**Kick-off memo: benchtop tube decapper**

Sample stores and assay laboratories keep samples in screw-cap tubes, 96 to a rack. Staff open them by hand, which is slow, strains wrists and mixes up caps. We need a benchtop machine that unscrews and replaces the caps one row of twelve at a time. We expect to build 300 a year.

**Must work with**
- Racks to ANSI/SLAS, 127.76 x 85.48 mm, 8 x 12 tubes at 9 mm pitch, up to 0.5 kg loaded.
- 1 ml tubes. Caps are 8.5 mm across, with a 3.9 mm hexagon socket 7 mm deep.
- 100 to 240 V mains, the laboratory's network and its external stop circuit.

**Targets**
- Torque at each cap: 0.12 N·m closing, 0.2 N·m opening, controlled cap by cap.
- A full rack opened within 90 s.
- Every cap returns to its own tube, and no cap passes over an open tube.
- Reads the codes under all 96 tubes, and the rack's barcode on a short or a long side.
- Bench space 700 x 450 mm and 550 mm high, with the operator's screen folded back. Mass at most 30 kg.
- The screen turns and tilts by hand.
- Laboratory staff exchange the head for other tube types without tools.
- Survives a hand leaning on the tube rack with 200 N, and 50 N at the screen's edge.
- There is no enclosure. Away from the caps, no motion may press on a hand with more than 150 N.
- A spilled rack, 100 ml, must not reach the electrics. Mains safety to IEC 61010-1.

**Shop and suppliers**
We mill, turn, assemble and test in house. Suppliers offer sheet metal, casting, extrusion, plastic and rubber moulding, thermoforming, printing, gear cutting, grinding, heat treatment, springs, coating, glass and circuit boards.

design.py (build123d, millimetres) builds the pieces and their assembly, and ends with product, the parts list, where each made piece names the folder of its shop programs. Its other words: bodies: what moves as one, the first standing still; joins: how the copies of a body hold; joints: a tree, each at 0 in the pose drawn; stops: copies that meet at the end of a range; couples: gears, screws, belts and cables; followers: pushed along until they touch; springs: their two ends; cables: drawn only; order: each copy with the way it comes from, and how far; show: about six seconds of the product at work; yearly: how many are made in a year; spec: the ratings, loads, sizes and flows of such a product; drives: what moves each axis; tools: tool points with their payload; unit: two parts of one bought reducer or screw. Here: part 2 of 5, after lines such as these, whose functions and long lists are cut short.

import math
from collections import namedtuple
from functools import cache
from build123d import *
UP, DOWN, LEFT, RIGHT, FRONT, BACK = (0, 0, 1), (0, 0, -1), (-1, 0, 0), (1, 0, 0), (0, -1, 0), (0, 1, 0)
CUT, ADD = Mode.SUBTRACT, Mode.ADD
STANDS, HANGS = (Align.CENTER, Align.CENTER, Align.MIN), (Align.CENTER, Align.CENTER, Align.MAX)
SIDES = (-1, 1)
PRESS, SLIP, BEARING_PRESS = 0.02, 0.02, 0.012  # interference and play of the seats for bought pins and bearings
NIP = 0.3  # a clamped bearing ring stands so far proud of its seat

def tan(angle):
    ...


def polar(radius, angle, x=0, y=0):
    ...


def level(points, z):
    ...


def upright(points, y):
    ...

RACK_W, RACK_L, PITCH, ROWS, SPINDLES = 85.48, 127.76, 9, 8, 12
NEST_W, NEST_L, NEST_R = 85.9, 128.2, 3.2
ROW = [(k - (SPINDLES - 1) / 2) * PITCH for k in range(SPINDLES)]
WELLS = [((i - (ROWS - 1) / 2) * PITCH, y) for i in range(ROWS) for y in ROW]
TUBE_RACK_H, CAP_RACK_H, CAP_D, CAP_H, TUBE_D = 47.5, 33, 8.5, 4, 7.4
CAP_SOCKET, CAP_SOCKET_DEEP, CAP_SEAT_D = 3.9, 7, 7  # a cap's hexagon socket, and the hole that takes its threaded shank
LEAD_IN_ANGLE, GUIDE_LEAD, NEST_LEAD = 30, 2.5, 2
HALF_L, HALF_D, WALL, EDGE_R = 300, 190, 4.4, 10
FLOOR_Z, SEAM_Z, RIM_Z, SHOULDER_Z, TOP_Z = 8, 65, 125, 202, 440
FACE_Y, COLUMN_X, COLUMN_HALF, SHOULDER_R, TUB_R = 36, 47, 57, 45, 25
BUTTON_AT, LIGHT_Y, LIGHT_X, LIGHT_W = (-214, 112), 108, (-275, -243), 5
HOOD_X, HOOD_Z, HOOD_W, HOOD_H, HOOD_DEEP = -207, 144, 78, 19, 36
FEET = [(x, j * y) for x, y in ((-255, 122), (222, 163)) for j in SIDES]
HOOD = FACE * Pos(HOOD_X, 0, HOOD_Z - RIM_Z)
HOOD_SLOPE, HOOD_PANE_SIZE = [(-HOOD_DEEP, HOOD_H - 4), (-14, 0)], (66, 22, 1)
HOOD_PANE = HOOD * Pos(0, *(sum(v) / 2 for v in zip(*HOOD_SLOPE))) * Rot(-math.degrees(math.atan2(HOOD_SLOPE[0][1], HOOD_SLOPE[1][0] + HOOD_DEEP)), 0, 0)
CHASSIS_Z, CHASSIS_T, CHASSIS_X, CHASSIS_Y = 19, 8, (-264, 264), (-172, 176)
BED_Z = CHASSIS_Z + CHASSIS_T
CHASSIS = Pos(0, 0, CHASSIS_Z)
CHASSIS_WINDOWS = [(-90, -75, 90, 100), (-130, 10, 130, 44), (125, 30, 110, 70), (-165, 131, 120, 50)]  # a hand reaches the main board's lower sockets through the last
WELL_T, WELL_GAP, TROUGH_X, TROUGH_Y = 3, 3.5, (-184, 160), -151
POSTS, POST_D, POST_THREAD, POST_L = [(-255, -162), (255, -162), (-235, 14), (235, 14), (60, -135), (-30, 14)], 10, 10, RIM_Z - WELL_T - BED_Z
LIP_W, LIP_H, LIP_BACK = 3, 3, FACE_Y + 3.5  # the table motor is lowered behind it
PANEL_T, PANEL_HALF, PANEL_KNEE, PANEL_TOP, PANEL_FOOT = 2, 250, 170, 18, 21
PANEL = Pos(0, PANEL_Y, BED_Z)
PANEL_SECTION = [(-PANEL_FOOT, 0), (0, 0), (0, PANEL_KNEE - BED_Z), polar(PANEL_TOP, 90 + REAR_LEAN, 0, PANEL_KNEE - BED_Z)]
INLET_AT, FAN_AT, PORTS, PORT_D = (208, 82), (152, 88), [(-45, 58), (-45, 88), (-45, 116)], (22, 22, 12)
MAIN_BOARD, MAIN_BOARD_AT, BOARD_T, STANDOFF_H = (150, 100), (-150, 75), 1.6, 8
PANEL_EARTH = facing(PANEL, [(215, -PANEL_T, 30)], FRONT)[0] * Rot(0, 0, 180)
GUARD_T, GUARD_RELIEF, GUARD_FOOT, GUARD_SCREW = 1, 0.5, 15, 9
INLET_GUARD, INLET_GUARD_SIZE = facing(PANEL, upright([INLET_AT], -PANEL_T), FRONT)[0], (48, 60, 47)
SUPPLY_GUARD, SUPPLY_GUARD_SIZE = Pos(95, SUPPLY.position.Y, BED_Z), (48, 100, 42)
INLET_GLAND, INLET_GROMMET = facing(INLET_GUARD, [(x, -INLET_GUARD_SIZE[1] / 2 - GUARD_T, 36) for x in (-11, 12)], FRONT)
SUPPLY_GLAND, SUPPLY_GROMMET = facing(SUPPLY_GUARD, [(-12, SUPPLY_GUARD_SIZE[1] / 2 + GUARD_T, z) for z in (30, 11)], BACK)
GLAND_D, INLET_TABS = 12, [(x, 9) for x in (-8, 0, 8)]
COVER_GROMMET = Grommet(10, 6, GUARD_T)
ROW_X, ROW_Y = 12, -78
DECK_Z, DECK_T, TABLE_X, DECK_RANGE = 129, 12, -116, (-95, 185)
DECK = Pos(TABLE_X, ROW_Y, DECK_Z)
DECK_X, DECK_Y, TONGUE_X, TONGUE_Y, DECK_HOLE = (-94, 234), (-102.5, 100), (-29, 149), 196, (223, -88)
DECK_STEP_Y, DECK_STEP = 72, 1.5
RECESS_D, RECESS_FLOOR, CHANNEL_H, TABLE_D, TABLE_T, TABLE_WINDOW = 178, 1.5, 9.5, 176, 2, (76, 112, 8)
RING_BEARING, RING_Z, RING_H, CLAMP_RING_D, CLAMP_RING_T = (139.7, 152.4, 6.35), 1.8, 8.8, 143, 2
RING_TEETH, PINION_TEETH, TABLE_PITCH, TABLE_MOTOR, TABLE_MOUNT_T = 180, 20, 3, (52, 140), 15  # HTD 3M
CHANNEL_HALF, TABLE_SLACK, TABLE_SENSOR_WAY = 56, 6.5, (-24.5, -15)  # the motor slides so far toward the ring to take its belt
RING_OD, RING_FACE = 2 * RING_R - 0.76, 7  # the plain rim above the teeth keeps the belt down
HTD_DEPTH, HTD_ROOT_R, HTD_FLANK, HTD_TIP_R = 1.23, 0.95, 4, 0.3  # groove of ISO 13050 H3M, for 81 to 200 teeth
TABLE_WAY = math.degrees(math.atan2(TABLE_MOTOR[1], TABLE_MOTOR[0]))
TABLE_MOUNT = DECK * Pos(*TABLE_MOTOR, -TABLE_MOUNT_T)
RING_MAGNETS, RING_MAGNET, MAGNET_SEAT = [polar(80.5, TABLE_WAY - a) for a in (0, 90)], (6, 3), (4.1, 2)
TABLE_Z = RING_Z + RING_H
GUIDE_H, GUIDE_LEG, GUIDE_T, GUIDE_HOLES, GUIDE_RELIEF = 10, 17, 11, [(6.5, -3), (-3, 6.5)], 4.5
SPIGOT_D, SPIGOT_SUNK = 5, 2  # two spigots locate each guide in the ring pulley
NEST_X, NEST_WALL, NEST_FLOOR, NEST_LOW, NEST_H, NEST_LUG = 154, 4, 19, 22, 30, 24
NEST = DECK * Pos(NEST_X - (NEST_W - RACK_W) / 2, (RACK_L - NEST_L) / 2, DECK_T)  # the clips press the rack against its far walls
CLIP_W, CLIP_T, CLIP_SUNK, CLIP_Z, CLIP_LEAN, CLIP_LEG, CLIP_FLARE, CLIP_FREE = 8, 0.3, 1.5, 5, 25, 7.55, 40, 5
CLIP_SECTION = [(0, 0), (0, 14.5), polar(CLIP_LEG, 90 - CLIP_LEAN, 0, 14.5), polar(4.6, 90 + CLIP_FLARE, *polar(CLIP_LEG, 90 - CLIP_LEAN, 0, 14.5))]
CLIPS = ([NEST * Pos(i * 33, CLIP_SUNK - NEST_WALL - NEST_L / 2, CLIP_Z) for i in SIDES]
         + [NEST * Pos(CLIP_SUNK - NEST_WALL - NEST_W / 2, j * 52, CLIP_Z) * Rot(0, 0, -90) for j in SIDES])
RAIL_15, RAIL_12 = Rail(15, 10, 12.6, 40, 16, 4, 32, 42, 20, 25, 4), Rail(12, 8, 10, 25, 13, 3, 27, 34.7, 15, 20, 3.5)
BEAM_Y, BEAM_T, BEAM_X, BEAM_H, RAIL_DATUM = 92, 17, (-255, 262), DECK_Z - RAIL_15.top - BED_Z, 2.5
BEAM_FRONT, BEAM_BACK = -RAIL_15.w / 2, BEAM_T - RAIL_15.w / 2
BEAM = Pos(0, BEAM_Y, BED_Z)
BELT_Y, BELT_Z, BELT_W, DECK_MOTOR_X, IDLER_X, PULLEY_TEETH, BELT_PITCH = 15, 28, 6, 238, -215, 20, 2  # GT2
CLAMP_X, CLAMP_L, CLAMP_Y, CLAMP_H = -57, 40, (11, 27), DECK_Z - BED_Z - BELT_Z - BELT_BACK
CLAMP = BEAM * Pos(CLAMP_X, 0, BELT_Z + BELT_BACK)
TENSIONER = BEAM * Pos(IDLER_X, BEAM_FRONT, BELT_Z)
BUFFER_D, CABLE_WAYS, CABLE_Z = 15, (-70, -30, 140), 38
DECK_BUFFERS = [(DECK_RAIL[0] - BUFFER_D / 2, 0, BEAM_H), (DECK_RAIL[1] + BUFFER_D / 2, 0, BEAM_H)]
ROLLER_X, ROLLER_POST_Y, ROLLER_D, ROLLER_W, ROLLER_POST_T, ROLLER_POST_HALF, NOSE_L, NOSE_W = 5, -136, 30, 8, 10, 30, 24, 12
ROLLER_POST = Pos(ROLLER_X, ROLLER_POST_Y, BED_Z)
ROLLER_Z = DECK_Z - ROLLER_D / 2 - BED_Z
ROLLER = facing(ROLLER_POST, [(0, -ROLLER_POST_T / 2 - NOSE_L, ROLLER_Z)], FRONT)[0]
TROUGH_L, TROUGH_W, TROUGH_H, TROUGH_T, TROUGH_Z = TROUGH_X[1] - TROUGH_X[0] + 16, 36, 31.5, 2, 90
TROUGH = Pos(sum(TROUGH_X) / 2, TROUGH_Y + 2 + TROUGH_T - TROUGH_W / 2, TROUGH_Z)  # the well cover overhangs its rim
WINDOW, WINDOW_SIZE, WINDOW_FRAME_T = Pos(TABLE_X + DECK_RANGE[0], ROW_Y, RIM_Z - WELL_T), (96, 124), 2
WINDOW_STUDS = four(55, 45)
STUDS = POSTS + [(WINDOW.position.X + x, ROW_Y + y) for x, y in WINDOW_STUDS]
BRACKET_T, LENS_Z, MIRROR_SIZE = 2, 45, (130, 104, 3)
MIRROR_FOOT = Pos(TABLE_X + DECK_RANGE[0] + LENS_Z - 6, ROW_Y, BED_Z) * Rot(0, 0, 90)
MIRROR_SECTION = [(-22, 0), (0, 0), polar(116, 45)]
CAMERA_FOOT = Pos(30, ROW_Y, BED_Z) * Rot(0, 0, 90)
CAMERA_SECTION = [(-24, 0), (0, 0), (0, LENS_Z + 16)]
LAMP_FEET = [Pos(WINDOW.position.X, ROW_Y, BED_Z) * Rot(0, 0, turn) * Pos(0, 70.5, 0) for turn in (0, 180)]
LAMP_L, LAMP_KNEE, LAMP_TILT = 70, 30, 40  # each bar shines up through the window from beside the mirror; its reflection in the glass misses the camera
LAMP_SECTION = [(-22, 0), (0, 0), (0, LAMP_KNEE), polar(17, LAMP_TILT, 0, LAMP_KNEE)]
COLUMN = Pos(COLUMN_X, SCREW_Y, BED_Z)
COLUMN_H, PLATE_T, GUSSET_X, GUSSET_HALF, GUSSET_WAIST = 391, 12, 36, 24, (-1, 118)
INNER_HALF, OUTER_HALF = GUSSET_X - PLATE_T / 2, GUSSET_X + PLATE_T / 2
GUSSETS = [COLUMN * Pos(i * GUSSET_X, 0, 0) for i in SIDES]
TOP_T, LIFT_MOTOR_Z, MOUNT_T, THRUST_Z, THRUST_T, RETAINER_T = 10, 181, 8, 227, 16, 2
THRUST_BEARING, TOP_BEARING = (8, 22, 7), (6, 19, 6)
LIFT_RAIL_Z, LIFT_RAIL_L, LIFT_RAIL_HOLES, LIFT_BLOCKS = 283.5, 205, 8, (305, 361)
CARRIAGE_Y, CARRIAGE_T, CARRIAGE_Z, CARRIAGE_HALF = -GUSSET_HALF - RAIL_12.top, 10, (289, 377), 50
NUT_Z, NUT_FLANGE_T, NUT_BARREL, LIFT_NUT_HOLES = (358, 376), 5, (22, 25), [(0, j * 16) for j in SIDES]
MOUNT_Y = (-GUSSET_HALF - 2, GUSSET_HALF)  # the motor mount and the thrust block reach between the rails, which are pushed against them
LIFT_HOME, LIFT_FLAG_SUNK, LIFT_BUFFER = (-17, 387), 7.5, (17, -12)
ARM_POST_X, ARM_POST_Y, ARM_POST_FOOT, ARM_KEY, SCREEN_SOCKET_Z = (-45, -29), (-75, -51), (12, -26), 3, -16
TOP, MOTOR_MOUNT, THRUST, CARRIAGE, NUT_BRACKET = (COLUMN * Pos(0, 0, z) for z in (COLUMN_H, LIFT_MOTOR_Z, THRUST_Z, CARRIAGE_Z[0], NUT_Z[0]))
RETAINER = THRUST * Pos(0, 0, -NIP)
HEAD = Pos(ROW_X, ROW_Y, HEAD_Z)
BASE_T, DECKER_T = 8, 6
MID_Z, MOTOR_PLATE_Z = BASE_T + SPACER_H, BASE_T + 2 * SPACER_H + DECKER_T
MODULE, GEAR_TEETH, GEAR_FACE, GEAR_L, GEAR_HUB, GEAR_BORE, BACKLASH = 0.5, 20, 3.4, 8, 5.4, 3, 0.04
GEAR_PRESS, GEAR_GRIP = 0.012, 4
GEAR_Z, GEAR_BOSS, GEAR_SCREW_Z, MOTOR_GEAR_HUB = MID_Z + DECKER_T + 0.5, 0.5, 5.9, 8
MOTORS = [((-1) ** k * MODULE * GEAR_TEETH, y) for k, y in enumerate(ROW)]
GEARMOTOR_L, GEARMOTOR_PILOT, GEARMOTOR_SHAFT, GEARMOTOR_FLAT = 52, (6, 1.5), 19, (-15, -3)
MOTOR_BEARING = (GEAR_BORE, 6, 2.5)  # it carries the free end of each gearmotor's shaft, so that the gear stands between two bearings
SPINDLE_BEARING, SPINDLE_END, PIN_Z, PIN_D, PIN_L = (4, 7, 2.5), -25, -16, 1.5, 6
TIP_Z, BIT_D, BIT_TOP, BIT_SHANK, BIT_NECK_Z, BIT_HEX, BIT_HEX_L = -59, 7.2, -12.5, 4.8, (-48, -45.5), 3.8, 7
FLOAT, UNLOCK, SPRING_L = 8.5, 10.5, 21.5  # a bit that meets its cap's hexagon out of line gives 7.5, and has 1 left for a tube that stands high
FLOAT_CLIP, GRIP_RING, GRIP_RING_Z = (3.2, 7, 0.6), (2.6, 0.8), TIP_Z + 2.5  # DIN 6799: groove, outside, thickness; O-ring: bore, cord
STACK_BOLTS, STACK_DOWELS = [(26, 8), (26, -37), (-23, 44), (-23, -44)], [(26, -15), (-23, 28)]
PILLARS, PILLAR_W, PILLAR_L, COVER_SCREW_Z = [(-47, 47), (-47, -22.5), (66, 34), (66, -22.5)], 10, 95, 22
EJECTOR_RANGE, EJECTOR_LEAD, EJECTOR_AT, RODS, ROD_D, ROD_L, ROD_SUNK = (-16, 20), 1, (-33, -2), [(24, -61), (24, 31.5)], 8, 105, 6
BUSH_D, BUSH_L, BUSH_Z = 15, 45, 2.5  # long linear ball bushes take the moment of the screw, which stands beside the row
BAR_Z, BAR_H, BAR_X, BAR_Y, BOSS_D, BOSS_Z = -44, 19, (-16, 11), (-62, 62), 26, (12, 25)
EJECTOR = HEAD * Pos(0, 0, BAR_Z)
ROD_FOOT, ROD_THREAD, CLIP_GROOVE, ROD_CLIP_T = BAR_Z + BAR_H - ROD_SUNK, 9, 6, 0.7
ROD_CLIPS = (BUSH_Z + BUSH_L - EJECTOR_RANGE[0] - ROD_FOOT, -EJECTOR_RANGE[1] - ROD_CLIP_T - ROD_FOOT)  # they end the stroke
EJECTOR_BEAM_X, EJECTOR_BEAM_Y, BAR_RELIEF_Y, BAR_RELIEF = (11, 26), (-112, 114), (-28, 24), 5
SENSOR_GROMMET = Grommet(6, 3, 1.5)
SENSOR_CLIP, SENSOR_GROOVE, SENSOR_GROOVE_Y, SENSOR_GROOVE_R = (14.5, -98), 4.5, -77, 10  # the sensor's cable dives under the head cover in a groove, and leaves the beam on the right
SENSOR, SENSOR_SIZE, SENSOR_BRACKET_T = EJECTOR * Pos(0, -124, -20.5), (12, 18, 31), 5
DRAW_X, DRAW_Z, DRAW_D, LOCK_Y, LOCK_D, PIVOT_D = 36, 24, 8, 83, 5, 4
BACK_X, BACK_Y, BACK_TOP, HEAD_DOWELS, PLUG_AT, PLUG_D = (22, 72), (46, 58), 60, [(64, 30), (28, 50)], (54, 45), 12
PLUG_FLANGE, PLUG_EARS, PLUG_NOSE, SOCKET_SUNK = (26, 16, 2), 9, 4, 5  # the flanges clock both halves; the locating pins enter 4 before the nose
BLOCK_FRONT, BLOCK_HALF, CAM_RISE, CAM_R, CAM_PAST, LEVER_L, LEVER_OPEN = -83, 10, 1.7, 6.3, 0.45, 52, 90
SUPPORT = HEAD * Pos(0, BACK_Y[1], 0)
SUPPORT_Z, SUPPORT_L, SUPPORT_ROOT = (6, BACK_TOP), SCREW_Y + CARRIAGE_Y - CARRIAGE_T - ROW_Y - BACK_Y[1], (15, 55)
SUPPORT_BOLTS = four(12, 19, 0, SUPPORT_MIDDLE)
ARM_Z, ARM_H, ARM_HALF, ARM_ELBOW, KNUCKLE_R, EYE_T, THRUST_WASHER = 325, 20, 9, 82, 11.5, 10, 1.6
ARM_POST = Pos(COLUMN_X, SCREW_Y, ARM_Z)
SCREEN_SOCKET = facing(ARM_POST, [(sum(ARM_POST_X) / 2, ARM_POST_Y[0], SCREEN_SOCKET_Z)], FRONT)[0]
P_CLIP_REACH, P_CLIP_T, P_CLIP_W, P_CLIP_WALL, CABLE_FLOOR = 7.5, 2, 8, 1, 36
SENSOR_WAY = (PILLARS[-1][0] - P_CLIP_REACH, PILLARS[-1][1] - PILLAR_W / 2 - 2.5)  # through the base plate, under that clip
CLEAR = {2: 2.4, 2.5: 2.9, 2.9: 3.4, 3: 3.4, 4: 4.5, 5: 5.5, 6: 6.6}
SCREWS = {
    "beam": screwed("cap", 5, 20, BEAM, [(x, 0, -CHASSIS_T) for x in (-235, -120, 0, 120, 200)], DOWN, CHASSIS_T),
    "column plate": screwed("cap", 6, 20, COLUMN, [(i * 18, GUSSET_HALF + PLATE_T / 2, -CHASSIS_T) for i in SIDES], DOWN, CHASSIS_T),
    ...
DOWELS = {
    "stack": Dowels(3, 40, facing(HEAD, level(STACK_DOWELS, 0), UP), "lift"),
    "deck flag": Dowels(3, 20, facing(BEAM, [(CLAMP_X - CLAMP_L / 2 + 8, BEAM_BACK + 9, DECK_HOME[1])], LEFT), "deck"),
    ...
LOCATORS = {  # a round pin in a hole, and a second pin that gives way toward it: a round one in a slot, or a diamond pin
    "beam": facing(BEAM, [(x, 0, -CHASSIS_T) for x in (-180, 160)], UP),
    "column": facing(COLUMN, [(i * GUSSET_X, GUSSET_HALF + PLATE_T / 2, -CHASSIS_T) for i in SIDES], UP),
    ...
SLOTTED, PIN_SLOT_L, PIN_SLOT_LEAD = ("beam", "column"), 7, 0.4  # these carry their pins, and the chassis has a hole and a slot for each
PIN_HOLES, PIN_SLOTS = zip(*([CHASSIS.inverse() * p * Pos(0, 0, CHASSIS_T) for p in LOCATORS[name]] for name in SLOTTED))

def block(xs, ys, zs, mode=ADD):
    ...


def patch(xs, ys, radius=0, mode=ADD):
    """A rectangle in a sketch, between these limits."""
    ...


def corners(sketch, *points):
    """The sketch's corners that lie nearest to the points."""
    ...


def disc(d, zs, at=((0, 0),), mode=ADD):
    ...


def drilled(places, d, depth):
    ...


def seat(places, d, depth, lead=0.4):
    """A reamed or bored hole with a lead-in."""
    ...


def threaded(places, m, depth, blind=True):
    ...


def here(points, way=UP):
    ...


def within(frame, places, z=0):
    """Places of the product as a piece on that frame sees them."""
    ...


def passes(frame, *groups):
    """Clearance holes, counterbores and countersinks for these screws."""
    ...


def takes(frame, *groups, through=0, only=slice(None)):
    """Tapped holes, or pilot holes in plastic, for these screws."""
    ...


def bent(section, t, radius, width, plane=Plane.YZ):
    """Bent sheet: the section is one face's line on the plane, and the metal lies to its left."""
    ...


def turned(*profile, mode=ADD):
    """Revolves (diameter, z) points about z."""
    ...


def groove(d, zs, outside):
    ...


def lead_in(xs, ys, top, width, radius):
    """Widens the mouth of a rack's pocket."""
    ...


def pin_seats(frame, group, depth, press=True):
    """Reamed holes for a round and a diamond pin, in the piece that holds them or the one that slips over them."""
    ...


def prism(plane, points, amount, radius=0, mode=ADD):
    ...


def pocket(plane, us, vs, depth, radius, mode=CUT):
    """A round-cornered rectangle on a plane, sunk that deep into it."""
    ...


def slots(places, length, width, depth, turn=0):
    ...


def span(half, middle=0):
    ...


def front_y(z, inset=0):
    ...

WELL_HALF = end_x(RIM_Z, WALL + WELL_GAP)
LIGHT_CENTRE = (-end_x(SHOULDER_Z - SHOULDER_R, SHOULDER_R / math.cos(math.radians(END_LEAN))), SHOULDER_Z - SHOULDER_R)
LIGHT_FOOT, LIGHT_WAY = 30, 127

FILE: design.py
def make_light_guide():
    with BuildPart() as guide:
        with BuildSketch():
            Circle(SHOULDER_R)
            patch([x - LIGHT_CENTRE[0] for x in LIGHT_X], (0, 2 * SHOULDER_R), mode=Mode.INTERSECT)
            Circle(SHOULDER_R - WALL - 0.1)  # shoulders, glued behind the wall
            with Locations(polar(LIGHT_FOOT + 20, LIGHT_WAY)):
                Rectangle(40, 52, rotation=LIGHT_WAY, mode=Mode.INTERSECT)
        extrude(amount=LIGHT_W)
    return guide.part


def make_hood():
    with BuildPart() as hood:
        prism(Plane.YZ.offset(-HOOD_W / 2), [(0, 0), (0, HOOD_H), (-HOOD_DEEP, HOOD_H - 1), *HOOD_SLOPE], HOOD_W)  # the turning corner guides pass under it
        fillet([e for e in hood.edges() if e.center().Y < -1], 1.2)
        block((-HOOD_W / 2, 2.4 - HOOD_W / 2), (-10, 0), (RIM_Z + 1 - HOOD_Z, 2))  # cheek at the end of the deck slot
        prism(Plane.YZ.offset(-25), [(0, 2.5), (0, HOOD_H - 3), (-32, HOOD_H - 3), (-32, 15), (-13.6, 2.5)], 50, mode=CUT)
        block(span(14), (-HOOD_DEEP, -13), (2.5, 13), CUT)  # the scan engine's view
        length, width, t = HOOD_PANE_SIZE
        pocket(Plane(within(HOOD, [HOOD_PANE], t)[0]), span(length / 2 + 0.3), span(width / 2 + 0.3), t + 1, 2.3)
        takes(HOOD, "hood")
    return hood.part


# ================================================================ chassis, well and rear panel
def make_chassis():
    with BuildPart() as chassis:
        with BuildSketch():
            patch(CHASSIS_X, CHASSIS_Y, 10)
            for x, y, w, h in CHASSIS_WINDOWS:
                patch(span(w / 2, x), span(h / 2, y), 10, CUT)
        extrude(amount=CHASSIS_T)
        passes(CHASSIS, "beam", "column plate", "gusset foot", "posts", "roller post", "supply")
        takes(CHASSIS, "mirror", "lamps", "camera foot", "panel foot", "earth", "supply cover", "tub", "mains clip", "table loop clip", through=CHASSIS_T)
        threaded(here(level(FEET, 0), DOWN), 6, CHASSIS_T, False)
        seat(PIN_HOLES, 5 + SLIP, CHASSIS_T)
        for place in PIN_SLOTS:
            slots([place], PIN_SLOT_L, 5 + SLIP, CHASSIS_T)
            chamfer(chassis.edges(Select.LAST).group_by(Axis.Z)[-1], PIN_SLOT_LEAD)
    return chassis.part


def make_well_cover():
    inset = WALL + WELL_GAP
    front = front_y(RIM_Z, inset)
    with BuildPart() as cover:
        with BuildSketch() as outline:
            patch(span(WELL_HALF), (front, LIP_BACK))
            patch(TROUGH_X, (-HALF_D, TROUGH_Y), mode=CUT)
            fillet(corners(outline, *[(x, front) for x in (*span(WELL_HALF), *TROUGH_X)]), EDGE_R - inset)
            fillet(corners(outline, *[(x, TROUGH_Y) for x in TROUGH_X]), 6)
            patch(span(WINDOW_SIZE[0] / 2 + 0.3, WINDOW.position.X), span(WINDOW_SIZE[1] / 2 + 0.3, ROW_Y), 4, CUT)
        extrude(amount=WELL_T)
        disc(4, (0, WELL_T), STUDS, CUT)  # flush studs
    return cover.part


def make_spill_lip():
    with BuildPart() as lip:
        prism(Plane.XZ.offset(-LIP_W / 2), [(-WELL_HALF, 0), (WELL_HALF, 0), (WELL_HALF - LIP_H, LIP_H), (LIP_H - WELL_HALF, LIP_H)], LIP_W)
    return lip.part


def make_cover_post():
    with BuildPart() as post:
        Cylinder(POST_D / 2, POST_L, align=STANDS)
        chamfer(post.edges().filter_by(GeomType.CIRCLE), 0.5)
        threaded(here([(0, 0, POST_L)]) + here([(0, 0, 0)], DOWN), 4, POST_THREAD)
    return post.part


def make_window_frame():
    with BuildPart() as frame:
        with BuildSketch():
            RectangleRounded(WINDOW_SIZE[0] + 28, WINDOW_SIZE[1] + 14, 4)
            RectangleRounded(WINDOW_SIZE[0] - 10, WINDOW_SIZE[1] - 8, 4, mode=CUT)
        extrude(amount=-WINDOW_FRAME_T)
        disc(CLEAR[4], (-WINDOW_FRAME_T, 0), WINDOW_STUDS, CUT)
    return frame.part


def make_mirror_bracket():
    with BuildPart() as bracket:
        bent(MIRROR_SECTION, BRACKET_T, BRACKET_T, MIRROR_SIZE[0] - 10)
        passes(MIRROR_FOOT, "mirror")
    return bracket.part


def make_camera_bracket():
    with BuildPart() as bracket:
        bent(CAMERA_SECTION, BRACKET_T, BRACKET_T, 36)
        passes(CAMERA_FOOT, "camera foot", "camera")
        slots(here([(0, 0, LENS_Z)], BACK), 18, 10, BRACKET_T, 90)  # for the camera's plug
    return bracket.part


def make_lamp_bracket():
    with BuildPart() as bracket:
        bent(LAMP_SECTION, BRACKET_T, BRACKET_T, LAMP_L)
        drilled(within(LAMP_FEET[0], SCREWS["lamps"].places[:2]), CLEAR[4], BRACKET_T)
    return bracket.part


def make_rear_panel():
    with BuildPart() as panel:
        bent(PANEL_SECTION, PANEL_T, PANEL_T, 2 * PANEL_HALF)
        passes(PANEL, "panel foot", "fan", "inlet cover")
        drilled(within(PANEL, SCREWS["shell"].places, -WALL) + within(PANEL, SCREWS["inlet"].places, -3), 4.2, PANEL_T)  # clinch nuts
        drilled(within(PANEL, SCREWS["main board"].places, -BOARD_T - STANDOFF_H + PANEL_T), 4.2, PANEL_T)  # clinch standoffs
        drilled(within(PANEL, [PANEL_EARTH]), 4, PANEL_T)  # earth stud
        pocket(Plane.XZ.offset(PANEL_T), span(13.75, INLET_AT[0]), span(23.75, INLET_AT[1]), PANEL_T, 1)  # IEC C14 inlet
        for (x, z), d in zip(PORTS, PORT_D):
            drilled(here([(x, 0, z)], BACK), d + 0.3, PANEL_T)
        for k in range(-3, 4):  # fan grille
            slots(here([(FAN_AT[0], 0, FAN_AT[1] + 7 * k)], BACK), 54 - 2 * k * k, 4.5, PANEL_T)
    return panel.part


def guard(frame, size, ends, gland, grommet):
    """A box of sheet on two feet, open below and at one end or none."""
    (x, y), z, corner = (side / 2 for side in size[:2]), size[2], GUARD_T + GUARD_RELIEF
    bent([(-y - GUARD_FOOT, 0), (-y, 0), (-y, z), (y, z), (y, 0), (y + GUARD_FOOT, 0)], GUARD_T, GUARD_T, 2 * (x - corner))
    far_end = [(x, z), (x, GUARD_RELIEF)] if ends == 2 else [(x - corner, z)]
    bent([(-x, GUARD_RELIEF), (-x, z), *far_end], GUARD_T, GUARD_T, 2 * (y - corner), Plane.XZ)
    drilled(within(frame, [gland]), GLAND_D + 0.2, GUARD_T)
    drilled(within(frame, [grommet]), COVER_GROMMET.hole, GUARD_T)


def make_inlet_cover():
    with BuildPart() as cover:
        guard(INLET_GUARD, INLET_GUARD_SIZE, 2, INLET_GLAND, INLET_GROMMET)
        drilled(within(INLET_GUARD, SCREWS["inlet cover"].places, -PANEL_T), 4.2, GUARD_T)  # clinch nuts
    return cover.part


def make_supply_cover():
    """The supply's own case fills its open end."""
    with BuildPart() as cover:
        guard(SUPPLY_GUARD, SUPPLY_GUARD_SIZE, 1, SUPPLY_GLAND, SUPPLY_GROMMET)
        passes(SUPPLY_GUARD, "supply cover")
    return cover.part


def make_trough():
    """A pan in one piece. It holds 170 ml below the notch for the roller's arm and the screws."""
    x, boss = ROLLER_X - TROUGH.position.X, ROLLER_POST_Y - ROLLER_POST_T / 2 - TROUGH.position.Y
    with BuildPart() as trough:
        with BuildSketch() as outline:
            RectangleRounded(TROUGH_L, TROUGH_W, 6.5 + TROUGH_T)
            Polygon((x - ROLLER_POST_HALF - 12, TROUGH_W / 2), (x + ROLLER_POST_HALF + 12, TROUGH_W / 2), (x + ROLLER_POST_HALF, boss), (x - ROLLER_POST_HALF, boss), align=None)
            fillet(corners(outline, *[(x + i * (ROLLER_POST_HALF + 12), TROUGH_W / 2) for i in SIDES]), 8)
        extrude(amount=TROUGH_H)
        pocket(Plane.XY.offset(TROUGH_H), span(TROUGH_L / 2 - TROUGH_T), span(TROUGH_W / 2 - TROUGH_T), TROUGH_H - TROUGH_T, 6.5)
        block(span(NOSE_W / 2 + 1, x), (0, boss), (BED_Z + ROLLER_Z - NOSE_W / 2 - 0.5 - TROUGH_Z, TROUGH_H), CUT)
        takes(TROUGH, "trough", through=boss - TROUGH_W / 2 + TROUGH_T)
    return trough.part


def make_roller_post():
    with BuildPart() as post:
        with BuildSketch(Plane.XZ):
            patch(span(ROLLER_POST_HALF), (0, ROLLER_Z + NOSE_W / 2))
            patch(span(13), (18, ROLLER_Z - 20), 8, CUT)
        extrude(amount=ROLLER_POST_T / 2, both=True)
        pocket(Plane(within(ROLLER_POST, [ROLLER])[0]), span(NOSE_W / 2), span(NOSE_W / 2), NOSE_L, 2, ADD)  # the arm that reaches into the trough
        takes(ROLLER_POST, "roller post")
        passes(ROLLER_POST, "trough")
        threaded(within(ROLLER_POST, [ROLLER]), 4, 10)
    return post.part


ROLLER_RIM = [(ROLLER_D - 1, 0), (ROLLER_D, 0.5), (ROLLER_D, ROLLER_W - 0.5), (ROLLER_D - 1, ROLLER_W)]
ROLLER_SEAT, ROLLER_SEAT_Z, ROLLER_LIP = 15.95, (1, 6.1), 15.4  # a 625 bearing snaps in behind the lip
ROLLER_BORE = [(17, ROLLER_W), (ROLLER_LIP, ROLLER_W - 1.4), (ROLLER_LIP, ROLLER_SEAT_Z[0]), (13, ROLLER_SEAT_Z[0]), (13, 0)]


def make_roller():
    with BuildPart() as roller:
        turned(*ROLLER_RIM, *ROLLER_BORE)
        disc(ROLLER_SEAT, ROLLER_SEAT_Z, mode=CUT)
    return roller.part


# ================================================================ deck drive
def make_rail_beam():
    with BuildPart() as beam:
        with BuildSketch(Plane.XZ.offset(-BEAM_BACK)):
            patch(BEAM_X, (0, BEAM_H))
            for x in (-110, 10, 130):
                patch(span(48, x), (24, BEAM_H - 20), 10, CUT)
            patch(span(13, IDLER_X), span(7, BELT_Z), 3.5, CUT)
            for x in CABLE_WAYS:
                patch(span(13, x), span(7, CABLE_Z - BED_Z), 5, CUT)
        extrude(amount=BEAM_T, dir=FRONT)
        block(BEAM_X, (BEAM_FRONT + RAIL_15.w, BEAM_BACK), (BEAM_H, BEAM_H + RAIL_DATUM))  # the rail is pushed against this edge
        seat(here([(DECK_MOTOR_X, BEAM_FRONT, BELT_Z)], FRONT), 22.1, BEAM_T)  # NEMA 17 pilot
        passes(BEAM, "deck motor")
        takes(BEAM, "tensioner", "deck home", through=BEAM_T)
        takes(BEAM, "beam", "deck rail")
        threaded(here(DECK_BUFFERS), 4, 9)
        seat(here([(p.position.X, 0, 0) for p in LOCATORS["beam"]], DOWN), 5 - PRESS, 10)
    return beam.part


TENSIONER_NOSE = BELT_Y - BEAM_FRONT - 5


def make_tensioner():
    with BuildPart() as slider:
        pocket(Plane.XZ.offset(5), span(29), span(10), 5, 3, ADD)
        pocket(Plane.XZ, span(8), span(6.9), TENSIONER_NOSE, 3.5, ADD)
        slots(within(TENSIONER, SCREWS["tensioner"].places), 12.5, CLEAR[4], 5)
        threaded(here([(0, TENSIONER_NOSE, 0)], BACK), 4, TENSIONER_NOSE + 5, False)
    return slider.part


def make_belt_clamp():
    with BuildPart() as clamp:
        block(span(CLAMP_L / 2), CLAMP_Y, (0, CLAMP_H))
        pocket(Plane.XZ.offset(-CLAMP_Y[0]), (-8, 14), (15, CLAMP_H - 17), CLAMP_Y[1] - CLAMP_Y[0], 5)
        takes(CLAMP, "belt plate", "belt clamp")
        seat(within(CLAMP, DOWELS["deck flag"].places, 8), 3 - PRESS, 9)
    return clamp.part


# ================================================================ deck
def belt_course(r1, r2, far):
    """A sketch of the shape that a belt takes round circles at the origin and at far."""
    way = math.degrees(math.atan2(far[1], far[0]))
    wrap = math.degrees(math.acos((r1 - r2) / math.hypot(*far)))
    with BuildSketch() as course:
        with BuildLine():
            ThreePointArc(polar(r1, way + wrap), polar(r1, way + 180), polar(r1, way - wrap))
            Line(polar(r1, way - wrap), polar(r2, way - wrap, *far))
            ThreePointArc(polar(r2, way - wrap, *far), polar(r2, way, *far), polar(r2, way + wrap, *far))
            Line(polar(r2, way + wrap, *far), polar(r1, way + wrap))
        make_face()
    return course.sketch


def make_deck():
    bore, _, width = RING_BEARING
    with BuildPart() as deck:
        with BuildSketch() as outline:
            patch(DECK_X, DECK_Y, 6)
            patch(TONGUE_X, (0, TONGUE_Y), 4)
            fillet(corners(outline, *[(x, DECK_Y[1]) for x in TONGUE_X]), 6.5)
        extrude(amount=DECK_T)
        disc(RECESS_D, (RECESS_FLOOR, DECK_T), mode=CUT)
        disc(CLAMP_RING_D, (RECESS_FLOOR, RING_Z))  # shoulder and hub for the inner race
        disc(bore - 2 * SLIP, (RING_Z, RING_Z + width - NIP))
        chamfer([e for e in deck.edges().filter_by(GeomType.CIRCLE) if abs(e.radius - bore / 2) < 0.1 and e.center().Z > width], 0.4)
        with BuildSketch():
            RectangleRounded(*TABLE_WINDOW)
        extrude(amount=DECK_T, mode=CUT)
        with BuildSketch() as channel:  # for the turntable's belt
            add(belt_course(RECESS_D / 2 + 3.5, 15, TABLE_MOTOR))
            Polygon((0, 0), *[polar(250, TABLE_WAY + a) for a in (-CHANNEL_HALF, 0, CHANNEL_HALF)], align=None, mode=Mode.INTERSECT)
            Circle(RECESS_D / 2 - 6, mode=CUT)
            fillet(corners(channel, *[polar(r, TABLE_WAY + i * CHANNEL_HALF) for i in SIDES for r in (RECESS_D / 2 - 6, RECESS_D / 2 + 3.5)]), 3.5)
        extrude(amount=CHANNEL_H, mode=CUT)
        block((DECK_X[1] - 14, DECK_X[1]), span(110), (0, 4), CUT)
        block((DECK_X[0], TONGUE_X[0]), (DECK_STEP_Y, TONGUE_Y), (DECK_T - DECK_STEP, DECK_T), CUT)
        disc(12, (0, DECK_T), [DECK_HOLE], CUT)
        passes(DECK, "deck blocks", "belt clamp")
        takes(DECK, "clamp ring", through=RING_Z + width - NIP)
        takes(DECK, "nest", through=DECK_T)
        takes(DECK, "table mount")
        pin_seats(DECK, "nest", DECK_T)
        seat([p * Rot(180, 0, 0) for p in within(DECK, DOWELS["deck datum"].places, 4)], 3 - PRESS, 7.5, 0.3)
    return deck.part


RING = DECK * Pos(0, 0, RING_Z)


def ring_groove():
    """One groove of the ring pulley, on the x axis: a round root, flared flanks and rounded tips."""
    rim, root = RING_OD / 2, RING_OD / 2 - HTD_DEPTH + HTD_ROOT_R
    with BuildSketch() as pitch:
        Circle(rim)
        patch((root - 3, rim), span(TABLE_PITCH), mode=Mode.INTERSECT)
        with Locations((root, 0)):
            Circle(HTD_ROOT_R, mode=CUT)
        feet = [polar(HTD_ROOT_R, j * (90 + HTD_FLANK), root) for j in SIDES]
        Polygon(feet[0], *[polar(1, j * HTD_FLANK, *foot) for j, foot in zip(SIDES, feet)], feet[1], align=None, mode=CUT)
        fillet(corners(pitch, *[(rim, j * HTD_ROOT_R) for j in SIDES]), HTD_TIP_R)
    with BuildSketch() as gap:
        Circle(rim)
        patch((root - 2, rim + 1), span(TABLE_PITCH / 2), mode=Mode.INTERSECT)
        add(pitch.sketch, mode=CUT)
    return gap.sketch

def ring_blank():
    _, outer, width = RING_BEARING
    with BuildPart() as ring:
        disc(RING_OD, (0, RING_H))
        disc(outer - 3, (0, RING_H), mode=CUT)
        seat(here([(0, 0, 0)], DOWN), outer + 2 * SLIP, width)  # bonded: a press would bend the slim race
        takes(RING, "guides", through=RING_H)
        seat(within(RING, SCREWS["guides"].places, -SCREWS["guides"].grip), SPIGOT_D, SPIGOT_SUNK, 0.3)
        drilled(here(level(RING_MAGNETS, RING_H)), RING_MAGNET[0] + 0.1, RING_MAGNET[1])
    return ring.part


def make_ring_pulley():
    gap = ring_groove()
    with BuildPart() as ring:
        add(ring_blank())
        with BuildSketch():
            with PolarLocations(0, RING_TEETH):
                add(gap)
        extrude(amount=RING_FACE, mode=CUT)
    return ring.part


CLAMP_RING = DECK * Pos(0, 0, RING_Z + RING_BEARING[2])


def make_clamp_ring():
    with BuildPart() as ring:
        with BuildSketch():
            Circle(CLAMP_RING_D / 2)
            RectangleRounded(*TABLE_WINDOW, mode=CUT)
        extrude(amount=CLAMP_RING_T)
        passes(CLAMP_RING, "clamp ring")
    return ring.part


TABLE = DECK * Pos(0, 0, TABLE_Z)


def make_turntable():
    with BuildPart() as table:
        with BuildSketch():
            Circle(TABLE_D / 2)
            RectangleRounded(*TABLE_WINDOW, mode=CUT)
        extrude(amount=TABLE_T)
        drilled(within(TABLE, SCREWS["guides"].places, -GUIDE_H), SPIGOT_D + 0.3, TABLE_T)
    return table.part


def guide_body():
    """Its origin is the rack's corner."""
    foot = 0.2 - TABLE_T - SPIGOT_SUNK
    with BuildPart() as guide:
        with BuildSketch() as outline:
            Polygon((0, 0), (0, -GUIDE_LEG), (6, -GUIDE_LEG), (GUIDE_T, -7), (GUIDE_T, 1), (1, GUIDE_T), (-7, GUIDE_T), (-GUIDE_LEG, 6), (-GUIDE_LEG, 0), align=None)
            fillet([v for v in outline.vertices() if max(v.X, v.Y) > 5], 3)
            fillet(corners(outline, (0, 0)), 2.2)
        extrude(amount=GUIDE_H)
        chamfer(guide.edges().group_by(Axis.Z)[-1], 0.8)
        disc(SPIGOT_D - SLIP, (foot, 0), GUIDE_HOLES)
        drilled(here(level(GUIDE_HOLES, GUIDE_H)), CLEAR[3], GUIDE_H - foot)
        drilled(here(level(GUIDE_HOLES, GUIDE_H)), 6, SCREWS["guides"].sunk)
    return guide.part


def make_corner_guide():
    with BuildPart() as guide:
        add(guide_body())
        disc(GUIDE_RELIEF, (0, GUIDE_H), mode=CUT)  # clears the sharpest corner of ANSI/SLAS 1-2004
        lead_in((-2 * GUIDE_LEG, 0), (-2 * GUIDE_LEG, 0), GUIDE_H, GUIDE_LEAD, 0.3)
    return guide.part


def make_table_mount():
    with BuildPart() as mount:
        pocket(Plane.XY.offset(TABLE_MOUNT_T), span(34), span(20), TABLE_MOUNT_T, 3, ADD)
        seat(here([(0, 0, 0)], DOWN), 22.1, TABLE_MOUNT_T)  # NEMA 17 pilot
        passes(TABLE_MOUNT, "table motor")
        takes(TABLE_MOUNT, "table clip")
        disc(4, (0, TABLE_MOUNT_T), [TABLE_SENSOR_WAY], CUT)
        middles = [Pos(*polar((TABLE_SLACK - 1.5) / 2, TABLE_WAY, p.position.X, p.position.Y), TABLE_MOUNT_T) for p in within(TABLE_MOUNT, SCREWS["table mount"].places)]
        slots(middles, TABLE_SLACK + 1.5 + CLEAR[3], CLEAR[3] + 0.2, TABLE_MOUNT_T, TABLE_WAY)
    return mount.part


def make_cap_nest():
    x, y = NEST_W / 2 + NEST_WALL, NEST_L / 2 + NEST_WALL
    top = Plane.XY.offset(NEST_H)
    with BuildPart() as nest:
        pocket(top, span(x), span(y), NEST_H, 3, ADD)
        pocket(top, span(NEST_W / 2), span(NEST_L / 2), NEST_H - NEST_FLOOR, NEST_R)
        lead_in(span(NEST_W / 2), span(NEST_L / 2), NEST_H, NEST_LEAD, NEST_R)
        block(span(x - NEST_LUG), span(y), (NEST_LOW, NEST_H), CUT)
        block(span(x), span(y - NEST_LUG), (NEST_LOW, NEST_H), CUT)
        pocket(top, span(32), span(45), NEST_H, 8)
        block(span(10), span(y), (0, 8), CUT)
        for place in within(NEST, CLIPS):  # a recess for each clip, which opens into the nest
            with Locations(place * Pos(0, -CLIP_SUNK / 2, -1)):
                Box(CLIP_W + 1, CLIP_SUNK, NEST_H, align=STANDS, mode=CUT)
            with Locations(place * Pos(0, 0, NEST_FLOOR - CLIP_Z)):
                Box(CLIP_W + 1, 2 * NEST_WALL, NEST_H, align=STANDS, mode=CUT)
        passes(NEST, "nest")
        pin_seats(NEST, "nest", 10, press=False)
        takes(NEST, "front clips", "side clips")
    return nest.part


def make_nest_clip():
    with BuildPart() as clip:
        bent(CLIP_SECTION, CLIP_T, 1.5, CLIP_W)
        drilled(here([(0, 0, 4)], BACK), CLEAR[2.5], CLIP_T)
    return clip.part


def make_cap_rack():
    with BuildPart() as rack:
        pocket(Plane.XY.offset(CAP_RACK_H), span(RACK_W / 2), span(RACK_L / 2), CAP_RACK_H, 3.2, ADD)
        pocket(Plane.XY.offset(CAP_RACK_H - 12), span(RACK_W / 2 - 4), span(RACK_L / 2 - 4), CAP_RACK_H - 12, 7)
        seat(here(level(WELLS, CAP_RACK_H)), CAP_SEAT_D, CAP_RACK_H, 0.5)
    return rack.part


# ================================================================ column and lift
def make_column_plate():
    with BuildPart() as plate:
        with BuildSketch(Plane.XZ.offset(-GUSSET_HALF)):
            patch(span(OUTER_HALF), (0, COLUMN_H))
            patch(span(14), (105, 140), 8, CUT)  # way for the motor's cable
        extrude(amount=-PLATE_T)
        drilled(here(upright([LIFT_HOME], GUSSET_HALF), FRONT), 4.5, PLATE_T)
        drilled(here(upright(SUPPORT_BOLTS, GUSSET_HALF), FRONT), 10, PLATE_T)  # for the driver of the head support's screws
        pin_seats(COLUMN, "gusset", PLATE_T)
        passes(COLUMN, "left gusset", "right gusset")
        takes(COLUMN, "column plate")
        takes(COLUMN, "top", only=slice(2, 3))
        takes(COLUMN, "lift home", through=PLATE_T)
        seat(here([(i * GUSSET_X, GUSSET_HALF + PLATE_T / 2, 0) for i in SIDES], DOWN), 5 - PRESS, 10)
    return plate.part


def make_gusset():
    y, z = GUSSET_WAIST
    with BuildPart() as gusset:
        with BuildSketch(Plane.YZ) as outline:  # the deck's tongue passes in front of its foot
            Polygon((y, 0), (GUSSET_HALF, 0), (GUSSET_HALF, COLUMN_H), (-GUSSET_HALF, COLUMN_H), (-GUSSET_HALF, z + 40), (y, z), align=None)
            fillet(corners(outline, (y, z)), 20)
        extrude(amount=PLATE_T / 2, both=True)
        passes(GUSSETS[0], "mounts left")
        pin_seats(GUSSETS[0], "gusset", 10, press=False)
        takes(GUSSETS[0], "gusset foot", "top", only=slice(1))
        takes(GUSSETS[0], "left gusset")
        takes(GUSSETS[0], "lift rails", only=slice(LIFT_RAIL_HOLES))
    return gusset.part


def make_motor_mount():
    with BuildPart() as mount:
        block(span(INNER_HALF), MOUNT_Y, (0, MOUNT_T))
        seat(here([(0, 0, 0)], DOWN), 22.1, MOUNT_T)  # NEMA 17 pilot
        passes(MOTOR_MOUNT, "lift motor")
        takes(MOTOR_MOUNT, "mounts left", "mounts right", only=slice(2))
    return mount.part


def make_thrust_block():
    _, outer, width = THRUST_BEARING
    with BuildPart() as housing:
        block(span(INNER_HALF), MOUNT_Y, (0, THRUST_T))
        disc(outer - 4, (0, THRUST_T), mode=CUT)
        seat(here([(0, 0, 0)], DOWN), outer, 2 * width - NIP)
        takes(THRUST, "retainer")
        takes(THRUST, "mounts left", "mounts right", only=slice(2, 4))
        threaded(here([(*LIFT_BUFFER, THRUST_T)]), 4, THRUST_T, False)
    return housing.part


def make_retainer():
    with BuildPart() as retainer:
        with BuildSketch():
            Circle(20)
            Circle(9.25, mode=CUT)
        extrude(amount=-RETAINER_T)
        passes(RETAINER, "retainer")
    return retainer.part


def make_top_plate():
    _, outer, width = TOP_BEARING
    with BuildPart() as plate:
        pocket(Plane.XY.offset(TOP_T), span(-ARM_POST_X[0]), (ARM_POST_Y[0], GUSSET_HALF + PLATE_T), TOP_T, 3, ADD)
        pocket(Plane.XY.offset(TOP_T), (-18, 32), (-62, -32), TOP_T, 8)
        disc(outer - 4, (0, TOP_T), mode=CUT)
        seat(here([(0, 0, 0)], DOWN), outer - BEARING_PRESS, width)
        passes(TOP, "top", "arm post")
        threaded(here([(*LIFT_BUFFER, 0)], DOWN), 4, TOP_T, False)
    return plate.part


def make_arm_post():
    front, (thick, low) = ARM_POST_Y[0], ARM_POST_FOOT
    with BuildPart() as post:
        block(ARM_POST_X, ARM_POST_Y, (-5, BED_Z + COLUMN_H - ARM_Z))
        block(ARM_POST_X, (front, front + thick), (low, 0))
        block(ARM_POST_X, (front, front + ARM_KEY), (0, ARM_H + SLIP), CUT)  # keys the arm's bracket
        takes(ARM_POST, "arm post", "arm bracket", "head loop clip")
        threaded(within(ARM_POST, [SCREEN_SOCKET]), PLUG_D, thick, False)
    return post.part


def make_carriage():
    with BuildPart() as plate:
        pocket(Plane.XZ.offset(CARRIAGE_T - CARRIAGE_Y), span(CARRIAGE_HALF + 1), (0, CARRIAGE_Z[1] - CARRIAGE_Z[0]), CARRIAGE_T, 3, ADD)
        passes(CARRIAGE, "lift blocks", "support", "nut bracket")
        pin_seats(CARRIAGE, "support", CARRIAGE_T)
        seat(within(CARRIAGE, DOWELS["lift datum"].places, 5.5), 3 - PRESS, 6.5, 0.3)
    return plate.part


def make_nut_bracket():
    high = NUT_Z[1] - NUT_Z[0]
    with BuildPart() as bracket:
        block(span(22), (CARRIAGE_Y, 22), (0, high))
        seat(here([(0, 0, 0)], DOWN), NUT_BARREL[0] + 0.1, high)
        takes(NUT_BRACKET, "lift nut", "nut bracket")
        seat(within(NUT_BRACKET, DOWELS["lift flag"].places, LIFT_FLAG_SUNK), 3 - PRESS, LIFT_FLAG_SUNK + 1)
    return bracket.part


def make_head_support():
    low, top = SUPPORT_Z
    (x0, x1), (r0, r1) = BACK_X, SUPPORT_ROOT
    with BuildPart() as support:
        with BuildSketch(Plane.XY.offset(low)) as outline:
            steps = [(x1, 36), (r1, 52), (r0, 52), (x0, 36)]
            Polygon((x0, 0), (x1, 0), *steps[:2], (r1, SUPPORT_L), (r0, SUPPORT_L), *steps[2:], align=None)
            fillet(corners(outline, *steps), 10)
            patch((r0 + 8, r1 - 8), (52, 78), 7, CUT)  # way for the head's cable
        extrude(amount=top - low)
        for xs, ys in (((r0 + 19, x1 - 10), (18, 38)), ((r0 + 19, r1 - 8), (20, 66)), ((r0 + 8, r1 - 8), (40, 66))):
            pocket(Plane.XY.offset(top), xs, ys, top - CABLE_FLOOR, 5.5)
        seat(here([(DRAW_X, 0, DRAW_Z)], FRONT), DRAW_D + 0.2, 36)
        seat(here([(x1, LOCK_Y - BACK_Y[1], DRAW_Z)], RIGHT), LOCK_D + 0.1, x1 - x0)
        seat(here(upright(HEAD_DOWELS, 0), FRONT), 5 - PRESS, 10)
        slots(here(upright([PLUG_AT], 0), FRONT), PLUG_FLANGE[0] + 0.4, PLUG_FLANGE[1] + 0.4, SOCKET_SUNK, 90)
        seat(here(upright([PLUG_AT], SOCKET_SUNK), FRONT), PLUG_D + SLIP, 24 - SOCKET_SUNK)
        pin_seats(SUPPORT, "support", 10, press=False)
        takes(SUPPORT, "support", "head clip", "head socket")
    return support.part


# ================================================================ head
def make_base_plate():
    _, outer, width = SPINDLE_BEARING
    with BuildPart() as plate:
        prism(Plane.XY, [(-52.5, 53), (-52.5, -25), (4, -73), (80, -73), (80, 53), (73, 53), (73, 58), (-28, 58), (-28, 53)], BASE_T)
        fillet([e for e in plate.edges().filter_by(Axis.Z) if e.center().Y < 55 and not -30 < e.center().X < 0 and abs(e.center().X - 73) > 1], 4)
        fillet([e for e in plate.edges().filter_by(Axis.Z) if abs(e.center().Y - 53) < 0.1 and min(abs(e.center().X + 28), abs(e.center().X - 73)) < 0.1], 2.6)
        disc(BOSS_D + 2, (0, BASE_T), [EJECTOR_AT], CUT)
        disc(6, (0, BASE_T), [(0, y) for y in ROW], CUT)
        disc(SENSOR_GROMMET.hole, (0, BASE_T), [SENSOR_WAY], CUT)
        disc(SENSOR_GROMMET.hole + 3, (SENSOR_GROMMET.wall, BASE_T), [SENSOR_WAY], CUT)
        seat(here([(0, y, 0) for y in ROW], DOWN), outer - BEARING_PRESS, width, 0.3)
        disc(ROD_D + 1, (0, BASE_T), RODS, CUT)
        seat(here(level(RODS, BASE_T)), BUSH_D + SLIP, BASE_T - BUSH_Z)
        seat(here(level(STACK_DOWELS, BASE_T)), 3 - PRESS, BASE_T)
        takes(HEAD, "stack", through=BASE_T)
        passes(HEAD, "back plate", "lever block", "pillars")
    return plate.part


STACK_PLAN = [(-28, 58), (-28, -48), (-12, -57)]  # the side that both plates share
MID, MOTOR_PLATE = HEAD * Pos(0, 0, MID_Z), HEAD * Pos(0, 0, MOTOR_PLATE_Z)


def make_bearing_plate():
    _, outer, width = SPINDLE_BEARING
    with BuildPart() as plate:
        prism(Plane.XY, [*STACK_PLAN, (15, -57), (15, -45), (31.5, -45), (31.5, 17), (15, 17), (15, 58)], DECKER_T, 3.5)
        disc(6, (0, DECKER_T), [(0, y) for y in ROW], CUT)
        seat(here([(0, y, DECKER_T) for y in ROW]), outer - BEARING_PRESS, width, 0.3)
        disc(MOTOR_BEARING[1] - 1, (0, DECKER_T), MOTORS, CUT)
        seat(here(level(MOTORS, DECKER_T)), MOTOR_BEARING[1] - BEARING_PRESS, MOTOR_BEARING[2], 0.3)
        seat(here(level(STACK_DOWELS, DECKER_T)), 3 + SLIP, DECKER_T)
        passes(MID, "stack")
    return plate.part


def make_motor_plate():
    x, y = EJECTOR_AT
    with BuildPart() as plate:
        prism(Plane.XY, [STACK_PLAN[0], (-28, y + 15), (x - 16, y + 15), (x - 16, y - 15), (-28, y - 15), *STACK_PLAN[1:], (11, -57), (15, -70), (34, -70), (34, 42), (20, 45), (20, 58)], DECKER_T, 3.5)
        disc(4, (0, DECKER_T), MOTORS, CUT)
        seat(here(level(MOTORS, DECKER_T)), GEARMOTOR_PILOT[0] + SLIP, GEARMOTOR_PILOT[1], 0.3)
        seat(here([(x, y, DECKER_T)]), 22.1, DECKER_T)  # NEMA 11 pilot
        seat(here(level(RODS, 0), DOWN), BUSH_D + SLIP, DECKER_T)
        seat(here(level(STACK_DOWELS, 0), DOWN), 3 + SLIP, DECKER_T)
        passes(MOTOR_PLATE, "stack", "spindle motors", "ejector motor")
    return plate.part


def make_back_plate():
    thick = BACK_Y[1] - BACK_Y[0]
    with BuildPart() as plate:
        block(BACK_X, BACK_Y, (BASE_T, BACK_TOP))
        seat(here([(DRAW_X, BACK_Y[0], DRAW_Z)], FRONT), DRAW_D + 0.2, thick)
        seat(here(upright(HEAD_DOWELS, BACK_Y[1]), BACK), 5 + SLIP, thick)
        seat(here(upright([PLUG_AT], BACK_Y[0]), FRONT), PLUG_D + SLIP, thick)
        takes(HEAD, "back plate", "head plug")
    return plate.part


def make_pillar():
    with BuildPart() as pillar:
        Box(PILLAR_W, PILLAR_W, PILLAR_L, align=STANDS)
        threaded(here([(0, 0, PILLAR_L)]) + here([(0, 0, 0)], DOWN), 3, 9)
        threaded(here([(PILLAR_W / 2, 0, COVER_SCREW_Z - BASE_T)], RIGHT), 3, PILLAR_W, False)
        takes(HEAD * Pos(*PILLARS[-1], BASE_T), "sensor loop clip", through=PILLAR_W)
    return pillar.part


# The lower bearing locates the spindle. The upper one is bonded where it stands, and the gear stops on its own shoulder, 0.5 above it.
SPINDLE_D, SPINDLE_TOP, SLIDE_D, COLLAR_D, COLLAR_H = SPINDLE_BEARING[0] - SLIP, GEAR_Z + GEAR_L, SPINDLE_BEARING[0] - 0.03, 4.8, 1.5
JOURNAL_D, PILOT_D, FLOAT_GROOVE = GEAR_BORE + GEAR_PRESS, GEAR_BORE - SLIP, (BIT_TOP + FLOAT - 0.02, BIT_TOP + FLOAT + FLOAT_CLIP[2] + 0.02)
SPINDLE_FOOT = [(SLIDE_D - 0.6, SPINDLE_END), (SLIDE_D, SPINDLE_END + 0.3), (SLIDE_D, -COLLAR_H), (COLLAR_D, -COLLAR_H)]
SPINDLE_HEAD = [(PILOT_D - 0.6, SPINDLE_TOP), (PILOT_D, SPINDLE_TOP - 0.3), (PILOT_D, GEAR_Z + GEAR_GRIP + 0.2), (JOURNAL_D, GEAR_Z + GEAR_GRIP), (JOURNAL_D, GEAR_Z),
                (SPINDLE_D - 0.4, GEAR_Z), (SPINDLE_D, GEAR_Z - 0.2), (SPINDLE_D, 0), (COLLAR_D, 0)]


def make_spindle():
    with BuildPart() as spindle:
        turned((0, SPINDLE_END), *SPINDLE_FOOT, *SPINDLE_HEAD[::-1], (0, SPINDLE_TOP))
        groove(FLOAT_CLIP[0], FLOAT_GROOVE, COLLAR_D)
        drilled(here([(0, SPINDLE_D, PIN_Z)], BACK), PIN_D, 2 * SPINDLE_D)
    return spindle.part


@cache
def make_spindle_gear():
    pitch_r = MODULE * GEAR_TEETH / 2
    base, root, tip = pitch_r * math.cos(math.radians(20)), pitch_r - 1.25 * MODULE, pitch_r + MODULE

    def half(r):
        """Half the tooth's angle at that radius."""
        roll = math.acos(min(base / r, 1))
        return math.degrees((math.pi * MODULE / 2 - BACKLASH) / (2 * pitch_r) + tan(20) - math.radians(20) - math.tan(roll) + roll)

    with BuildPart() as gear:
        with BuildSketch(Plane.XY.offset(GEAR_BOSS)):
            with BuildLine():
                step = 360 / GEAR_TEETH
                for a in (k * step for k in range(GEAR_TEETH)):
                    for i in SIDES:
                        Line(polar(root, a + i * half(base)), polar(base, a + i * half(base)))
                        ThreePointArc(*[polar(r, a + i * half(r)) for r in (base, pitch_r, tip)])
                    Line(polar(tip, a - half(tip)), polar(tip, a + half(tip)))
                    Line(polar(root, a + half(base)), polar(root, a + step - half(base)))
            make_face()
        extrude(amount=GEAR_FACE)
        disc(GEAR_HUB, (0, GEAR_L))
        seat(here([(0, 0, GEAR_L)]) + here([(0, 0, 0)], DOWN), GEAR_BORE, GEAR_L, 0.3)
    return gear.part


def make_motor_gear():
    with BuildPart() as gear:
        add(make_spindle_gear())
        disc(MOTOR_GEAR_HUB, (GEAR_BOSS + GEAR_FACE, GEAR_L))
        seat(here([(0, 0, GEAR_L)]), GEAR_BORE, GEAR_L, 0.3)
        threaded(here([(MOTOR_GEAR_HUB / 2, 0, GEAR_SCREW_Z)], RIGHT), 2, MOTOR_GEAR_HUB / 2, False)
    return gear.part


BIT_BORE, BIT_FLOOR, BIT_SLOT, BIT_WINDOW_Z, GRIP_GROOVE = SPINDLE_BEARING[0], SPINDLE_END - SPRING_L, PIN_D + 0.1, PIN_Z - UNLOCK + 0.05, span(0.5, GRIP_RING_Z)
BIT_NOSE = [(2.4, TIP_Z), (BIT_SHANK, TIP_Z + 1.6), (BIT_SHANK, BIT_NECK_Z[0]), (BIT_D, BIT_NECK_Z[1])]


def make_bit():
    """A hexagon drives the cap, and an O-ring carries it. The cross pin enters by the open slots, turns 90 degrees in the windows and rides up the closed ones.
    The clip on the spindle ends the float 2 short of the windows: it is pulled to change a bit."""
    with BuildPart() as bit:
        turned((0, TIP_Z), *BIT_NOSE, (BIT_D, BIT_TOP - 0.3), (BIT_D - 0.6, BIT_TOP), (0, BIT_TOP))
        with BuildSketch(Plane.XY.offset(TIP_Z)):
            Circle(BIT_D)
            RegularPolygon(BIT_HEX / 2, 6, major_radius=False, mode=CUT)
        extrude(amount=BIT_HEX_L, mode=CUT)
        seat(here([(0, 0, BIT_TOP)]), BIT_BORE, BIT_TOP - BIT_FLOOR, 0.3)
        groove(GRIP_RING[0], GRIP_GROOVE, BIT_D)
        slots(here([(0, BIT_D, PIN_Z - UNLOCK / 2)], BACK), UNLOCK + PIN_D, BIT_SLOT, 2 * BIT_D, 90)
        slots(here([(BIT_D, 0, BIT_WINDOW_Z + 10)], RIGHT), 20 + BIT_SLOT, BIT_SLOT, 2 * BIT_D, 90)
        for quarter in ((0, BIT_D), (-BIT_D, 0)):  # the two other quarters keep their full wall
            block(quarter, quarter, span(BIT_SLOT / 2, BIT_WINDOW_Z), CUT)
    return bit.part


SPRING_D, SPRING_WIRE, SPRING_FREE, SPRING_COILS = 3.7, 0.45, 28, 20  # 3.4 N out, 7.8 N at the end of the float


def make_float_spring():
    with BuildPart() as spring:
        disc(SPRING_D, (0, SPRING_L))
        disc(SPRING_D - 2 * SPRING_WIRE, (0, SPRING_L), mode=CUT)
    return spring.part


def make_ejector_beam():
    with BuildPart() as beam:
        with BuildSketch() as outline:
            patch(EJECTOR_BEAM_X, EJECTOR_BEAM_Y, 1.5)
            with Locations(*RODS):
                Circle(7)
            fillet(corners(outline, *[(EJECTOR_BEAM_X[1], y + j * 7) for _, y in RODS for j in SIDES]), 5.5)
        extrude(amount=BAR_H)
        with BuildSketch(Plane.XY.offset(BAR_H)):
            with BuildLine():
                x, y = SENSOR_CLIP
                FilletPolyline((x, y + P_CLIP_W), (x, SENSOR_GROOVE_Y), (EJECTOR_BEAM_X[1] + 5, SENSOR_GROOVE_Y), radius=SENSOR_GROOVE_R)
            trace(line_width=SENSOR_GROOVE)
            with Locations((x, y + P_CLIP_W)):
                Circle(SENSOR_GROOVE / 2)
        extrude(amount=-SENSOR_GROOVE, mode=CUT)
        seat(here(level(RODS, BAR_H)), ROD_D, ROD_SUNK)
        passes(EJECTOR, "rods", "bar rear")
        takes(EJECTOR, "bar front", "sensor bracket", "sensor clip")
        drilled(here([(EJECTOR_BEAM_X[0], EJECTOR_BEAM_Y[0] + 8, 7)], LEFT), 2.5, 4)
    return beam.part


def make_ejector_bar():
    x, y = EJECTOR_AT
    with BuildPart() as bar:
        with BuildSketch() as outline:
            patch(BAR_X, BAR_Y, 2)
        extrude(amount=BAR_H)
        pocket(Plane.XY.offset(BOSS_Z[0]), (BAR_X[0] - 10, BAR_X[0] + BAR_RELIEF), BAR_RELIEF_Y, BOSS_Z[0], 5.5)
        with BuildSketch(Plane.XY.offset(BOSS_Z[0])) as neck:
            patch((x, BAR_X[0]), span(BOSS_D / 2, y))
            patch((BAR_X[0], 0), span(40, y))
            fillet(corners(neck, *[(BAR_X[0], y + j * BOSS_D / 2) for j in SIDES]), 5.5)
        extrude(amount=BAR_H - BOSS_Z[0])
        disc(BOSS_D, BOSS_Z, [EJECTOR_AT])
        disc(BIT_D + 0.6, (0, BAR_H), [(0, y) for y in ROW], CUT)  # narrower than a cap
        seat(here([(x, y, BOSS_Z[1])]), 10.1, BOSS_Z[1] - BOSS_Z[0])
        passes(EJECTOR, "bar front")
        takes(EJECTOR, "bar rear")
        takes(EJECTOR, "ejector nut", through=BOSS_Z[1] - BOSS_Z[0])
    return bar.part


def make_ejector_rod():
    with BuildPart() as rod:
        Cylinder(ROD_D / 2 - SLIP / 4, ROD_L, align=STANDS)  # linear shaft 8 g6, 60 HRC
        chamfer(rod.edges().filter_by(GeomType.CIRCLE), 0.6)
        for z in ROD_CLIPS:
            groove(CLIP_GROOVE, (z - 0.025, z + ROD_CLIP_T + 0.025), ROD_D)
        threaded(here([(0, 0, 0)], DOWN), 4, ROD_THREAD)
        drilled(here([(0, 0, ROD_L)]), *MAGNET_SEAT)  # for the home magnet
    return rod.part


SENSOR_BRACKET = EJECTOR * Pos(EJECTOR_BEAM_X[0] - SENSOR_BRACKET_T, EJECTOR_BEAM_Y[0], 0)


def make_sensor_bracket():
    t = SENSOR_BRACKET_T
    with BuildPart() as bracket:
        with BuildSketch(Plane.YZ) as outline:
            patch((-20, 0), (-36, 9))
            patch((-t, 0), (0, BAR_H))
            fillet(corners(outline, (-20, -36), (0, -36), (-20, 9)), 2.5)
            fillet(corners(outline, (-t, 9)), 6.5)
        extrude(amount=t)
        block((t, t + EJECTOR_BEAM_X[1] - EJECTOR_BEAM_X[0]), (-t, 0), (0, BAR_H))  # the lug lies on the beam's end
        passes(SENSOR_BRACKET, "sensor bracket")
        takes(SENSOR_BRACKET, "cap sensor", through=t)
    return bracket.part


BLOCK = HEAD * Pos(DRAW_X, BLOCK_FRONT, BASE_T)
CLAMP_SPRING, CAM_WASHER_T = 4.2, 1.6  # the disc springs are squeezed 0.8 when the lever is shut
